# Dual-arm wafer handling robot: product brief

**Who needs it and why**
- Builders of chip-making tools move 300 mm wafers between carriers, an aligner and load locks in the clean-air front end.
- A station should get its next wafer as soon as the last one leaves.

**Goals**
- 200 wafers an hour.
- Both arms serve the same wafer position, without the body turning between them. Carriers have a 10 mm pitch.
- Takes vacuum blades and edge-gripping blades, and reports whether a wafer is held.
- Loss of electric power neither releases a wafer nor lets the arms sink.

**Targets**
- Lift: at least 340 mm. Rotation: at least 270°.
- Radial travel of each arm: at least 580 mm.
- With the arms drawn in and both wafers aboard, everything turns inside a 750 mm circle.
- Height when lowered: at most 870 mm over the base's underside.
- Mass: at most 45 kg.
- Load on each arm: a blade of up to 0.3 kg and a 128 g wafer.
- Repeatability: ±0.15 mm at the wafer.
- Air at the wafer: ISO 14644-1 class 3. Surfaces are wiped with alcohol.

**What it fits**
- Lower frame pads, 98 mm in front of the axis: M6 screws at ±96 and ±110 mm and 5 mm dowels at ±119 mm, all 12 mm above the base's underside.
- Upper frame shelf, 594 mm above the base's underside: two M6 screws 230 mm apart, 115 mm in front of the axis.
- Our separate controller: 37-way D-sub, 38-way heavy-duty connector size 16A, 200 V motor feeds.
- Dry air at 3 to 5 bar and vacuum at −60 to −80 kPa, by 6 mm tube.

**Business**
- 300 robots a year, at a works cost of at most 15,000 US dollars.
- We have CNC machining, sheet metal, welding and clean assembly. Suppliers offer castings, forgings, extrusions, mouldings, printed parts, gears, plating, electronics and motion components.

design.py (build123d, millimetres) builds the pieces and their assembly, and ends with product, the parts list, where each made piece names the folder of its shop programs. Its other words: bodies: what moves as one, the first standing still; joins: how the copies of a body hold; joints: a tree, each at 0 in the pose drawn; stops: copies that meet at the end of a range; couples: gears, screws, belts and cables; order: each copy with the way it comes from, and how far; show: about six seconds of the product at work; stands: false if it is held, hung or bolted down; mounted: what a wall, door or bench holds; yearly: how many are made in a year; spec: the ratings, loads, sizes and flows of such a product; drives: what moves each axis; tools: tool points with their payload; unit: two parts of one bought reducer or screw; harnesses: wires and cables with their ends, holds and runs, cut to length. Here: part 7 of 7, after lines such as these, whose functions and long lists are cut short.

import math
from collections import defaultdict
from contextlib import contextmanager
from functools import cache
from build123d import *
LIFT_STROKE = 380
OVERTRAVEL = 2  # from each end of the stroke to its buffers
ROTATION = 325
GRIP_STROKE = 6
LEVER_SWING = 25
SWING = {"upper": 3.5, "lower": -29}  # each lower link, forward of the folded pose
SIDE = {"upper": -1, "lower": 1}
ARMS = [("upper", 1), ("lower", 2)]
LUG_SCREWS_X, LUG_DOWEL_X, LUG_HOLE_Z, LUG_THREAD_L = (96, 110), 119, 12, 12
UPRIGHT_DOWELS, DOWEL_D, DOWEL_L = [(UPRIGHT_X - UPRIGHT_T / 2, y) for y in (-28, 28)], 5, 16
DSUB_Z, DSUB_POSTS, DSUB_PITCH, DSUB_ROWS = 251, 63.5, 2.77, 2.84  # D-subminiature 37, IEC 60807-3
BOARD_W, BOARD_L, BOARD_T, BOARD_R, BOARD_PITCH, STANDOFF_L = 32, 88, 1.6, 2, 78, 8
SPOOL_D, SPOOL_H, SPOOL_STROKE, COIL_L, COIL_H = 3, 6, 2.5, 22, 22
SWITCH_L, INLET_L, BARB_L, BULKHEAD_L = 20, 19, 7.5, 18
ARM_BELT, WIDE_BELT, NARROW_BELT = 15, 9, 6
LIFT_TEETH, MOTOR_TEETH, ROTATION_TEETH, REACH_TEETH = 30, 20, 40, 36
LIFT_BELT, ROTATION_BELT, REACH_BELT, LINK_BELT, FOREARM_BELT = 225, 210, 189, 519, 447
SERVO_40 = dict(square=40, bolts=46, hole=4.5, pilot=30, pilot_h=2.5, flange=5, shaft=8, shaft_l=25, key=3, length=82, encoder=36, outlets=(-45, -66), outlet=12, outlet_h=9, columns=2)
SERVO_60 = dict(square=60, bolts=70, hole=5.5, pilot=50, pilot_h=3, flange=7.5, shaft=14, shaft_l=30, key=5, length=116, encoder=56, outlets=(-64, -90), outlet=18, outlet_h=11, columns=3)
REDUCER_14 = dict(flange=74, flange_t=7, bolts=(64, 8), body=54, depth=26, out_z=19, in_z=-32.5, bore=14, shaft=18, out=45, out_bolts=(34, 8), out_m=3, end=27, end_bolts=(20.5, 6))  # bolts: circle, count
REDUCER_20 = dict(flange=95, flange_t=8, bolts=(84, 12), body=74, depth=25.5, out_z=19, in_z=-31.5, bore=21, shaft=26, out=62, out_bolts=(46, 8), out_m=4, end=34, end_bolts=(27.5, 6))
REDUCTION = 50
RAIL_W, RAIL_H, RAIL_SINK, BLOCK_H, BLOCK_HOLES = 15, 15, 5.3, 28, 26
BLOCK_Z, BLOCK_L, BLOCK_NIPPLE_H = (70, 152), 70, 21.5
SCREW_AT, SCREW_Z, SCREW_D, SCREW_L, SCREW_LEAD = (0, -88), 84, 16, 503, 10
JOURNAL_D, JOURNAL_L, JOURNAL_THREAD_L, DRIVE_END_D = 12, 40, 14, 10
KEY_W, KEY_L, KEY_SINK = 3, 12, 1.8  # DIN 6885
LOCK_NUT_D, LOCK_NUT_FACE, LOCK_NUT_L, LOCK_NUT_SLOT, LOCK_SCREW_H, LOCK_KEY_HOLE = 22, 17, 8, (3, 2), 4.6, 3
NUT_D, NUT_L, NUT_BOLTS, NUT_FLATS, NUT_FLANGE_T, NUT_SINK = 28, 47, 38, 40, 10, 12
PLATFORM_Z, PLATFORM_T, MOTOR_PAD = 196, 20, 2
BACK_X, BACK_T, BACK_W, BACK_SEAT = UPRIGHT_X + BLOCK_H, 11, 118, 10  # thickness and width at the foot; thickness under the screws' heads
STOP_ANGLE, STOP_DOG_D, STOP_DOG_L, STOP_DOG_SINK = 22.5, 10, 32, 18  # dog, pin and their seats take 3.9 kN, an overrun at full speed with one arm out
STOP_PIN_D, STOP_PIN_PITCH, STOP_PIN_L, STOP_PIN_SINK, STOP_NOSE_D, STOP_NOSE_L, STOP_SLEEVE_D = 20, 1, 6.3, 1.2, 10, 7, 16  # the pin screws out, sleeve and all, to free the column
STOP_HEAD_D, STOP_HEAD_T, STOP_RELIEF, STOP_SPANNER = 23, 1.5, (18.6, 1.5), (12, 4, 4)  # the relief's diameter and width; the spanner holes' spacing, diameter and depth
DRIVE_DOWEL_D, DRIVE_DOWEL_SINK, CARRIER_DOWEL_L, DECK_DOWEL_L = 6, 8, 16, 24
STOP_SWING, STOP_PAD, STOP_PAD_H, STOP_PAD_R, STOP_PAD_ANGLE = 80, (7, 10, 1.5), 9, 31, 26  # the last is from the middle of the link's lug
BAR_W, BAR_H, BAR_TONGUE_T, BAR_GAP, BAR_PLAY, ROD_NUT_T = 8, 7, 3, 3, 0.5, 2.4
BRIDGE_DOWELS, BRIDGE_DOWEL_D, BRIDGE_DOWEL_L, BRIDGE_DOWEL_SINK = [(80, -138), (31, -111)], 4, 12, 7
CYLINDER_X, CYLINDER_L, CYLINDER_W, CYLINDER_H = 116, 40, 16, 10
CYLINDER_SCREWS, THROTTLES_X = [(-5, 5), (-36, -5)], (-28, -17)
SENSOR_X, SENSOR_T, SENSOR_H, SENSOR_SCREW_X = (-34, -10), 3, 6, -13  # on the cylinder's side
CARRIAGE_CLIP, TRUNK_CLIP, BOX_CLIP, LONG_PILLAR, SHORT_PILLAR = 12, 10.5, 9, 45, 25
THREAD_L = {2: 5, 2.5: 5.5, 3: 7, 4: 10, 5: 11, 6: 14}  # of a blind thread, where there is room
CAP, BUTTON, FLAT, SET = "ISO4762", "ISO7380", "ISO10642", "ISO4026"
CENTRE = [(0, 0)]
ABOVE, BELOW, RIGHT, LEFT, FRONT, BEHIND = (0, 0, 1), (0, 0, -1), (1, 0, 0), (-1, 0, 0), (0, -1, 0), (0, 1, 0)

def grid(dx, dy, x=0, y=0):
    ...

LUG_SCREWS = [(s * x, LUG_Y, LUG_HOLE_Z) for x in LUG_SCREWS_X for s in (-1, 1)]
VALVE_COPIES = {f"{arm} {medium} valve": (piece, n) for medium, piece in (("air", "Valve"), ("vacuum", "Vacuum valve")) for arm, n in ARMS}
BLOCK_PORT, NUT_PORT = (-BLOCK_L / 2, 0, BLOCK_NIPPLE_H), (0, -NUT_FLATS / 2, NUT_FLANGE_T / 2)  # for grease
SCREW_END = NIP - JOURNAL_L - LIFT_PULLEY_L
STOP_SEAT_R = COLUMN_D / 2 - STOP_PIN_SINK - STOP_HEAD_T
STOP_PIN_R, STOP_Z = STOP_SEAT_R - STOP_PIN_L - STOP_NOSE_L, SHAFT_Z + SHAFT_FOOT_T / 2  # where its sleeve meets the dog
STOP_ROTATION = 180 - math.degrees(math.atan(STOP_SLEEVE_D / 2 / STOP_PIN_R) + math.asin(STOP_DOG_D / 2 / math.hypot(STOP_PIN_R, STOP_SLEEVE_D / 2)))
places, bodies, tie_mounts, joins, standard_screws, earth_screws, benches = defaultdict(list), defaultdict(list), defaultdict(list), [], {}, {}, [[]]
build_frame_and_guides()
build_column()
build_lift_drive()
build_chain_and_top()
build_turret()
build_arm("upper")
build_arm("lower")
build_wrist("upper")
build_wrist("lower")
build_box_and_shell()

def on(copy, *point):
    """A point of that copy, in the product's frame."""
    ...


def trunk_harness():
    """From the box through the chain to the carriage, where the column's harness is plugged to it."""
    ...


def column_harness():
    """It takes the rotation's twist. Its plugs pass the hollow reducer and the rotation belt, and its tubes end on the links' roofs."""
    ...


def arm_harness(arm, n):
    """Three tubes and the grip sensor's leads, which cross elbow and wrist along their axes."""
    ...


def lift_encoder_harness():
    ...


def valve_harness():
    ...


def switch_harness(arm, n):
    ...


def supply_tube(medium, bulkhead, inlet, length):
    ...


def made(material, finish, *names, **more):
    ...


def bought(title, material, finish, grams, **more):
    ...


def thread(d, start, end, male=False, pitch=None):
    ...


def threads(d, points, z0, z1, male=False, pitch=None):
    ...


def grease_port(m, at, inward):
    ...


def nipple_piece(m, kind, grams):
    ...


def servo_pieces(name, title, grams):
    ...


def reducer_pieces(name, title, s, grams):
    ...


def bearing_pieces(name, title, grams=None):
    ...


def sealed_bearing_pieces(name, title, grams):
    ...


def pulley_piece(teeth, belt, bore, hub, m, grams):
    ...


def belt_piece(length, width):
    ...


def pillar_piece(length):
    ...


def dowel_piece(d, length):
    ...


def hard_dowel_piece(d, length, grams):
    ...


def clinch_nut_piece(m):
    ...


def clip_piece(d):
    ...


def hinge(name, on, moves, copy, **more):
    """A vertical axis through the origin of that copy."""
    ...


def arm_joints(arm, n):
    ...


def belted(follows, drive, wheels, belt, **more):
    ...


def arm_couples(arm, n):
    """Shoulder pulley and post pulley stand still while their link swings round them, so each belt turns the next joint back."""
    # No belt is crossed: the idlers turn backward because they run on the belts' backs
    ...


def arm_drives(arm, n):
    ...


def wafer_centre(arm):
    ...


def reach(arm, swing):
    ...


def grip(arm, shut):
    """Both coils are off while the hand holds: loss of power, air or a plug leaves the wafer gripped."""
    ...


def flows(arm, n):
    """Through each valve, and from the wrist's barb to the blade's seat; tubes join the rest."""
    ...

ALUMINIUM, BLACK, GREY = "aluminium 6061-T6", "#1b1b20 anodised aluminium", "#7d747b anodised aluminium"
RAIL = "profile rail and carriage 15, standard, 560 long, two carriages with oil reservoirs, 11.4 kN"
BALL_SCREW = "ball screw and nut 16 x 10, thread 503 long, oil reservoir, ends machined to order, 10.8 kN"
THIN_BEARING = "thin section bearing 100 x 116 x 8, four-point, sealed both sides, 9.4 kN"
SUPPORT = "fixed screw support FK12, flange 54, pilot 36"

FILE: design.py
FAN = "axial fan 80 x 80 x 25 with brushless motor, 24 V 2.4 W, 64 m3/h"
SIGNAL_PLUG = "D-sub plug 37-way, straight board pins, 5 A"
SOCKET = "heavy-duty bulkhead connector size 16A, 38-way male insert with crimp pins, one lever, 250 V 10 A"
FITTING = "push-in bulkhead union M14 x 1, 6 mm tube, -1 to 10 bar"
VALVE, VACUUM_VALVE = [f"miniature solenoid valve 3/2, normally {rest}, 10 wide, base mounted with gasket, -1 to 7 bar, 24 V 0.5 W, with leads" for rest in ("closed", "open")]
GRIP = "miniature flat air cylinder, oval piston of bore 10 with magnet, stroke 6, piped vent; spring extends with 9 to 12 N, air retracts with 21 N at 3 bar"
BANJO = "banjo barb elbow M3 with hollow screw and gaskets, 2 mm tube"
CHAIN = "drag chain 15 x 20 inside, R 38, travel 390"

product = {
    "name": "Dual-arm wafer handling robot",
    "yearly": 300,
    "pieces": {
        **made(ALUMINIUM, BLACK, "Base plate", threads=[thread(6, (x, y, z), (x, y + LUG_THREAD_L, z)) for x, y, z in LUG_SCREWS]),
        **made(ALUMINIUM, BLACK, "Top plate", "Turret pan", "Turret lid", "Lower link", "Elbow housing", "Forearm", "Wrist cap"),
        **made(ALUMINIUM, GREY, "Wrist spacer", "Lower wrist block", "Bridge foot", "Bridge post", "Upper wrist block"),
        **made(ALUMINIUM, "aluminium", "Main upright", "Helper upright", "Corner post", "Screw pedestal", "Motor stand", "Top bearing housing", "Chain bracket", "Valve manifold",
               "Rotation motor bracket", "Rotation shaft", "Motor carrier", "Motor deck", "Tensioner slide", "Elbow retainer",
               "Rotation pulley", "Reach pulley", "Shoulder pulley", "Elbow pulley", "Post pulley", "Wrist pulley"),
        **made(ALUMINIUM, "nickel", "Column", threads=[thread(STOP_PIN_D, *[(-r, 0, STOP_Z - PLATFORM_Z) for r in (STOP_SEAT_R, STOP_SEAT_R - STOP_PIN_L)], pitch=STOP_PIN_PITCH)]),
        **made("aluminium A356", "aluminium", "Carriage"),
        **made("aluminium 5052-H32", BLACK, "Pulley cover", "Link top cover", "Link bottom cover", "Forearm top cover", "Forearm bottom cover"),
        **made("aluminium 5052-H32", GREY, "Foot cover", "Upper wrist cover", "Lower wrist cover"),
        **made("stainless steel 304", "polished stainless steel", "Front shell", "Rear shell"),
        **made("stainless steel 304", "stainless steel", "Box chassis", "Box cover", "Connector plate"),
        **made("stainless steel 303", "stainless steel", "Elbow shaft", "Elbow post", "Wrist shaft", "Tensioner eccentric", "Rotation cable tube", "Shoulder cable tube"),
        **made("PEEK", "beige plastic", "Push bar"),
        **made("acetal (POM)", "white plastic", "Post bush", "Wrist bush"),
        **made("FR4", "green plastic", "Connector board"),

        **made("stainless steel 303", "stainless steel", "Stop pin", threads=threads(STOP_PIN_D, CENTRE, 0, STOP_PIN_L - STOP_RELIEF[1], True, STOP_PIN_PITCH)),
        **made("aluminium 5052-H32", BLACK, "Front hatch", "Rear hatch"),
        **made(ALUMINIUM, "aluminium", "Elbow flange", "Post flange", "Wrist flange"),
        **made("stainless steel 304", "stainless steel", "Shoulder flange"),
        **servo_pieces("Lift motor", "AC servo motor 60 flange, 200 V 0.2 kW, 3000 rpm, absolute encoder, brake 24 V", (1130, 170)),
        **servo_pieces("Servo motor", "AC servo motor 40 flange, 200 V 0.1 kW, 3000 rpm, absolute encoder", (435, 46)),
        **reducer_pieces("Rotation reducer", "strain wave reducer, hollow unit 20, 50 to 1, 25 N m, bore 21", REDUCER_20, (938, 276, 120)),
        **reducer_pieces("Shoulder reducer", "strain wave reducer, hollow unit 14, 50 to 1, 5.4 N m, bore 14", REDUCER_14, (483, 142, 74)),
        **sealed_bearing_pieces("Column bearing", THIN_BEARING, (52.7, 48.9, 0.7)),
        "Column bearing balls": bought(THIN_BEARING, "steel balls in a brass cage", "brass", 14.7),
        **sealed_bearing_pieces("Elbow bearing", "crossed roller bearing 30 x 55 x 10, split outer ring, sealed both sides, 8.36 kN", (71, 49, 0.2)),
        **sealed_bearing_pieces("Wrist bearing", "crossed roller bearing 25 x 41 x 8, one-piece rings, sealed both sides, 3.83 kN", (29, 21, 0.15)),
        **bearing_pieces("Screw bearing", "BEARING 6000"),
        **bearing_pieces("Idler bearing", "BEARING 6200"),
        **bearing_pieces("Reach idler", "BEARING 6200"),
        "Guide rail": bought(RAIL, "bearing steel", "ground steel", 812),
        "Guide block": bought(RAIL, "bearing steel", "ground steel", 180,
                              threads=[*threads(4, grid(BLOCK_HOLES, BLOCK_HOLES), BLOCK_H, BLOCK_H - 5), grease_port(4, BLOCK_PORT, RIGHT)]),
        "Block grease nipple": nipple_piece(4, "90 degrees, for rail carriages", 3.5),
        "Ball screw": bought(BALL_SCREW, "bearing steel", "bright steel", 775,
                             threads=threads(SCREW_D, CENTRE, 0, SCREW_L, True, SCREW_LEAD) + threads(JOURNAL_D, CENTRE, -JOURNAL_L, JOURNAL_THREAD_L - JOURNAL_L, True, 1)
                             + threads(4, CENTRE, SCREW_END, SCREW_END + THREAD_L[4])),
        "Screw key": bought(f"parallel key DIN 6885 A {KEY_W} x {KEY_W} x {KEY_L}", "steel C45", "bright steel", 0.8),
        "Ball nut": bought(BALL_SCREW, "bearing steel", "grey steel", 241,
                           threads=[*threads(SCREW_D, CENTRE, -NUT_L, NUT_FLANGE_T, pitch=SCREW_LEAD), grease_port(6, NUT_PORT, BEHIND)]),
        "Nut grease nipple": nipple_piece(6, "DIN 71412 A, straight", 3.1),
        "Screw support": bought(SUPPORT, "steel C45", "blackened steel", 130),
        "Screw support inner": bought(SUPPORT, "bearing steel", "ground steel", 25),
        "Lock nut": bought("precision lock nut M12 x 1, 22 x 8, radial screws", "alloy steel 42CrMo4", "blackened steel", 16, threads=threads(JOURNAL_D, CENTRE, 0, LOCK_NUT_L, pitch=1)),
        "Circlip": bought("shaft circlip DIN 471 10 x 1, groove 9.6 x 1.1", "spring steel", "blackened steel", 0.4, flexible=True),
        "Lift motor pulley": pulley_piece(LIFT_TEETH, WIDE_BELT, SERVO_60["shaft"], 24, 4, 19),
        "Screw pulley": pulley_piece(LIFT_TEETH, WIDE_BELT, DRIVE_END_D, 20, 4, 21),
        "Motor pulley": pulley_piece(MOTOR_TEETH, NARROW_BELT, SERVO_40["shaft"], 16, 3, 7),
        "Lift belt": belt_piece(LIFT_BELT, WIDE_BELT),
        "Rotation belt": belt_piece(ROTATION_BELT, NARROW_BELT),
        "Reach belt": belt_piece(REACH_BELT, NARROW_BELT),
        "Link belt": belt_piece(LINK_BELT, ARM_BELT),
        "Forearm belt": belt_piece(FOREARM_BELT, ARM_BELT),
        "Buffer": bought("stop buffer 15 x 14, polyurethane rubber 95 Shore A, 600 N/mm, one stud M4", "rubber PU", "black rubber", 5, threads=threads(4, CENTRE, 0, -8, True)),
        "Cable chain": bought(CHAIN, "pa6 glass filled", "black plastic", 105),
        "Chain end": bought(CHAIN, "pa6 glass filled", "black plastic", 6),
        "Fan frame": bought(FAN, "pbt, glass-filled", "black plastic", 43.5),
        "Fan rotor": bought(FAN, "pbt, glass-filled", "dark grey plastic", 30),
        "Fan guard": bought("wire finger guard for an 80 mm fan", "steel", "nickel", 14),
        "Upright dowel": dowel_piece(DOWEL_D, DOWEL_L),
        "Stop dog": hard_dowel_piece(STOP_DOG_D, STOP_DOG_L, 19.7),
        "Carrier dowel": hard_dowel_piece(DRIVE_DOWEL_D, CARRIER_DOWEL_L, 3.5),
        "Deck dowel": hard_dowel_piece(DRIVE_DOWEL_D, DECK_DOWEL_L, 5.3),
        "Stop sleeve": bought("buffer sleeve 9.5 x 16 x 7, polyurethane rubber 95 Shore A", "rubber PU", "black rubber", 1.1),
        "Creep ring": bought("O-ring 115.6 x 1, NBR 70", "rubber NBR", "black rubber", 0.4),
        "Bridge dowel": dowel_piece(BRIDGE_DOWEL_D, BRIDGE_DOWEL_L),
        "Shoulder buffer": bought("buffer pad 7 x 9 x 10, polyurethane rubber 95 Shore A, 300 N/mm", "rubber PU", "black rubber", 0.7),
        "Large washer": bought("large or penny washer ISO7093 M4, 12 x 1, zinc steel", "zinc steel", "zinc steel", 0.8),
        "Idler washer": bought("large or penny washer M4, 15 x 1, stainless steel", "stainless steel", "stainless steel", 1.3),
        "Turret plug": {"bought": f"{FLAT} M4x8", "finish": "blackened steel"},
        "Washer": {"bought": "ISO7089 M4", "finish": "stainless steel"},
        "Toothed washer": bought("toothed lock washer DIN 6798 A M4", "stainless steel", "stainless steel", 0.1),
        "Idler shim": bought("shim ring for a bearing's inner ring, DIN 988 10 x 16 x 1", "stainless steel", "stainless steel", 1),
        "Rod nut": {"bought": "ISO4032 M3", "finish": "stainless steel"},
        "Grip cylinder": bought(GRIP, "aluminium", "aluminium", 16, threads=[*[thread(3, (x, -CYLINDER_W / 2, 0), (x, 4 - CYLINDER_W / 2, 0)) for x in THROTTLES_X],
                                                                             thread(2, (SENSOR_SCREW_X, CYLINDER_W / 2, 0), (SENSOR_SCREW_X, CYLINDER_W / 2 - 4, 0))]),
        "Grip sensor": bought("magnetic cylinder sensor, two taught switch points to 0.1 mm, PNP, 24 V 15 mA, with leads", "pa66", "black plastic", 0.8),
        "Grip cylinder rod": bought(GRIP, "stainless steel", "stainless steel", 2, threads=[thread(3, (GRIP_STROKE, 0, 0), (GRIP_STROKE + BAR_GAP + THREAD_L[3], 0, 0), True)]),
        "Throttle": bought("miniature air speed controller M3, 2 mm tube", "brass", "nickel", 5, threads=threads(3, CENTRE, 0, -3, True)),
        "Inline throttle": bought("miniature air speed controller M3, straight, slotted needle, 2 mm tube", "brass", "nickel", 4, threads=threads(3, CENTRE, 0, -3, True)),
        "Carriage coupler": bought("barb union block, 4 ways, 2 mm tube", "brass", "nickel", 8),
        "Arm coupler": bought("barb union block, 3 ways, 2 mm tube", "brass", "nickel", 7),
        "Barb elbow": bought(BANJO, "brass", "nickel", 0.7),
        "Banjo screw": bought(BANJO, "brass", "nickel", 0.6, threads=threads(3, CENTRE, 0, -3, True)),
        "Barb fitting": bought("barb fitting M5, 2 mm tube", "brass", "nickel", 1.5, threads=threads(5, CENTRE, 0, -3, True)),
        "Inlet fitting": bought("push-in fitting M6 with gasket, 6 mm tube, -1 to 10 bar", "brass", "nickel", 11, threads=threads(6, CENTRE, 0, -5, True)),
        "Valve": bought(VALVE, "pbt, glass-filled", "light grey plastic", 13),
        "Valve spool": bought(VALVE, "stainless steel", "stainless steel", 0.7),
        "Vacuum valve": bought(VACUUM_VALVE, "pbt, glass-filled", "light grey plastic", 13),
        "Vacuum valve spool": bought(VACUUM_VALVE, "stainless steel", "stainless steel", 0.7),
        "Tie mount": bought("cable tie saddle 8 x 13, screw M2.5, for ties to 2.8 wide", "pa66", "white plastic", 0.4),
        "Long pillar": pillar_piece(LONG_PILLAR),
        "Short pillar": pillar_piece(SHORT_PILLAR),
        "Carriage clip": clip_piece(CARRIAGE_CLIP),
        "Trunk clip": clip_piece(TRUNK_CLIP),
        "Box clip": clip_piece(BOX_CLIP),
        "Vacuum switch": bought("vacuum switch M5, 0 to -100 kPa, 24 V 20 mA, with leads", "brass", "nickel", 9, threads=threads(5, CENTRE, 0, -4, True)),
        "Battery holder": bought("battery holder 1 x AA, with leads", "pa66", "black plastic", 5),
        "Encoder battery": bought("primary cell 3.6 V 2.4 Ah, size AA", "steel", "purple plastic", 17),
        "Signal plug shell": bought(SIGNAL_PLUG, "steel", "nickel", 8, threads=threads(3, [(0, -DSUB_POSTS / 2), (0, DSUB_POSTS / 2)], 0, -4.5)),
        "Signal plug insert": bought(SIGNAL_PLUG, "pbt, glass-filled", "black plastic", 8),
        "Jack post": bought("D-sub jack post M3", "brass", "nickel", 1, threads=threads(3, CENTRE, 0, -5, True)),
        "Board standoff": bought("hexagon standoff M2.5 x 8, male and female", "brass", "nickel", 1.3,
                                 threads=threads(2.5, CENTRE, 0, -3, True) + threads(2.5, CENTRE, STANDOFF_L, STANDOFF_L - 5.5)),
        "Blanking plug": bought("hole plug 13 mm, domed head 16.5, panel 0.8 to 3.2", "pa66", "black plastic", 0.65),
        "Socket gasket": bought(SOCKET, "rubber NBR", "black rubber", 2),
        "Socket housing": bought(SOCKET, "aluminium", "light grey paint", 40),
        "Socket insert": bought(SOCKET, "polycarbonate", "#cfcdb8 plastic", 45),
        "Socket pin": bought(SOCKET, "brass", "nickel", 0.5),
        "Socket earth bracket": bought(SOCKET, "brass", "nickel", 3),
        "Socket lever": bought(SOCKET, "stainless steel", "stainless steel", 16),
        "Bulkhead fitting": bought(FITTING, "brass", "nickel", 24, threads=threads(14, CENTRE, 0, -BULKHEAD_L, True, 1)),
        "Release collar": bought(FITTING, "acetal", "orange plastic", 0.6),
        "Bulkhead nut": bought("bulkhead nut M14 x 1", "brass", "nickel", 3, threads=threads(14, CENTRE, 0, 4, pitch=1)),
        "Earth nut": {"bought": "ISO4032 M4"},
        "Clinch nut M3": clinch_nut_piece(3),
        "Clinch nut M4": clinch_nut_piece(4),
        **standard_screws,
    },
    "bodies": bodies,
    "joins": joins,
    "joints": [
        {"name": "lift", "type": "slide", "on": "frame", "moves": "carriage", "at": (BACK_X, 0, sum(BLOCK_Z) / 2), "axis": ABOVE, "range": [0, LIFT_STROKE]},
        hinge("ball screw", "frame", "ball screw", "Ball screw-1"),
        hinge("lift motor", "frame", "lift motor", "Lift motor-1"),
        hinge("rotation", "carriage", "turret", "Rotation reducer-1", range=[-ROTATION / 2, ROTATION / 2]),
        hinge("rotation input", "carriage", "rotation input", "Rotation reducer-1"),
        hinge("rotation motor", "carriage", "rotation motor", "Servo motor-3"),
        *[joint for arm, n in ARMS for joint in arm_joints(arm, n)],
        *[{"name": name, "type": "slide", "on": "frame", "moves": name, "at": on(f"{piece}-{n}", 0, 0, SPOOL_H), "axis": FRONT, "range": [0, SPOOL_STROKE]}
          for name, (piece, n) in VALVE_COPIES.items()],
        hinge("fan", "frame", "fan", "Fan frame-1"),
        hinge("socket lever", "frame", "socket lever", "Socket lever-1", axis=BELOW, range=[0, LEVER_SWING], holds_by=["Socket housing-1", "Socket lever-1"]),
    ],
    "stops": [{"joint": "lift", "at": -OVERTRAVEL, "between": ["Carriage-1", "Buffer-1"]},
              {"joint": "lift", "at": LIFT_STROKE + OVERTRAVEL, "between": ["Carriage-1", "Buffer-4"]},
              *[{"joint": "rotation", "at": s * STOP_ROTATION, "between": ["Stop dog-1", "Stop sleeve-1"]} for s in (-1, 1)],
              *[{"joint": f"{arm} reach", "at": s * STOP_SWING - SWING[arm], "between": [f"Lower link-{n}", f"Shoulder buffer-{2 * n - (s < 0)}"]} for arm, n in ARMS for s in (-1, 1)]],
    "couples": [
        {"follows": "ball screw", "drive": "lift", "ratio": -360 / SCREW_LEAD, "between": ["Ball screw-1", "Ball nut-1"], "unit": True},
        belted("lift motor", "ball screw", ["Lift motor pulley-1", "Screw pulley-1"], "Lift belt-1", ratio=1),
        {"follows": "rotation input", "drive": "rotation", "ratio": -REDUCTION, "between": ["Rotation reducer input-1", "Rotation reducer output-1"], "unit": True},
        belted("rotation motor", "rotation input", ["Motor pulley-3", "Rotation pulley-1"], "Rotation belt-1", ratio=ROTATION_TEETH / MOTOR_TEETH),
        *[couple for arm, n in ARMS for couple in arm_couples(arm, n)],
    ],
    "drives": [  # the controller limits the three small motors to their reducers' peak torques
        {"joint": "lift", "by": ["Lift motor-1", "Lift motor shaft-1"], "rated": 350, "peak": 1050, "speed": 500, "brake": True},
        {"joint": "rotation", "by": ["Servo motor-3", "Servo motor shaft-3"], "rated": 22, "peak": 56, "speed": 180, "brake": False},
        *[drive for arm, n in ARMS for drive in arm_drives(arm, n)],
        *[{"joint": name, "by": [f"{piece}-{n}", f"{piece} spool-{n}"], "rated": 1, "peak": 2, "speed": 500, "brake": False} for name, (piece, n) in VALVE_COPIES.items()],
        {"joint": "fan", "by": ["Fan frame-1", "Fan rotor-1"], "rated": 0.003, "peak": 0.006, "speed": 18000, "brake": False},
    ],
    "tools": [{"on": f"{arm.title()} wrist block-1", "at": wafer_centre(arm), "payload_kg": 0.5} for arm, _ in ARMS],  # a blade and a 300 mm wafer
    # Supplies, all from the controller, which stands apart with the drives, the stop circuit and the interlocks:
    #   power socket: four motor feeds U, V, W and earth, 200 V, 1.6 A for the lift and 0.9 A each for rotation and both reaches; brake 24 V, 0.3 A
    #   signal plug: 5 V, 0.6 A for four serial encoders; 24 V, 0.3 A for the fan, four valves, two vacuum switches and two grip sensors
    #   battery: 3.6 V, which keeps the encoders' turn counts
    #   fittings: dry air at 3 to 5 bar and vacuum at -60 to -80 kPa, by 6 mm tube to the manifold
    # The lift motor, its brake and encoder, the fan, valves, switches and battery are wired inside the frame, from the socket or the board.
    # The trunk takes the other three motors' wires and encoder cables, the grip sensors' wires, an earth wire and four 2 mm tubes through the chain to the carriage.
    # From plug pairs and unions there, the column's harness goes up the hollow reducer and shaft to the reach motors and the links' roofs,
    # and each arm's own tubes and wires go on through its hollow elbow and wrist to the cylinder, its sensor and the blade's seat.
    "harnesses": [trunk_harness(), column_harness(), *[arm_harness(arm, n) for arm, n in ARMS], lift_encoder_harness(), valve_harness(),
                  *[switch_harness(arm, n) for arm, n in ARMS], supply_tube("Air", 2, 1, 120), supply_tube("Vacuum", 1, 2, 125)],
    "order": benches[0],
    "show": [
        {"move": {**reach("upper", -55), **reach("lower", -55), **grip("lower", 0), "lift": 60}, "seconds": 0.7},
        {"move": {"lift": 360, "rotation": -50}, "seconds": 1},
        {"move": reach("lower", 75), "seconds": 0.9},
        {"move": {"lift": 366, **grip("lower", 1)}, "seconds": 0.3},
        {"move": {**reach("lower", -55), **reach("upper", 75)}, "seconds": 1},
        {"move": {"lift": 350, **grip("upper", 0)}, "seconds": 0.3},
        {"move": reach("upper", -55), "seconds": 0.9},
        {"move": {"lift": 120, "rotation": 120}, "seconds": 1.3},
        {"move": {"lift": 0, "rotation": 0, "upper reach": 0, "lower reach": 0, **grip("upper", 1)}, "seconds": 1.1},
    ],
    "stands": False,
    "mounted": ["Base plate-1", "Top plate-1"],  # by the lugs and the flat side, with the fan's outlet clear of the floor
    "spec": {
        "grams": 36000,
        "size": [None, None, 784],
        "wafer": 300, "volts": 200, "watts": 500, "bar": 5, "range_c": [5, 30],
        "loads": [{"joint": "rotation", "newton_metres": 56}, *[{"joint": f"{arm} reach", "newton_metres": 18} for arm in SIDE], {"in": "Valve manifold-1", "bar": 5}],  # the reducers' peak torques
        "flows": [flow for arm, n in ARMS for flow in flows(arm, n)],
        "mates": [["Base plate-1", "M6"], ["Signal plug shell-1", "D-sub 37"], ["Socket housing-1", "heavy-duty 16A"]],
    },
}
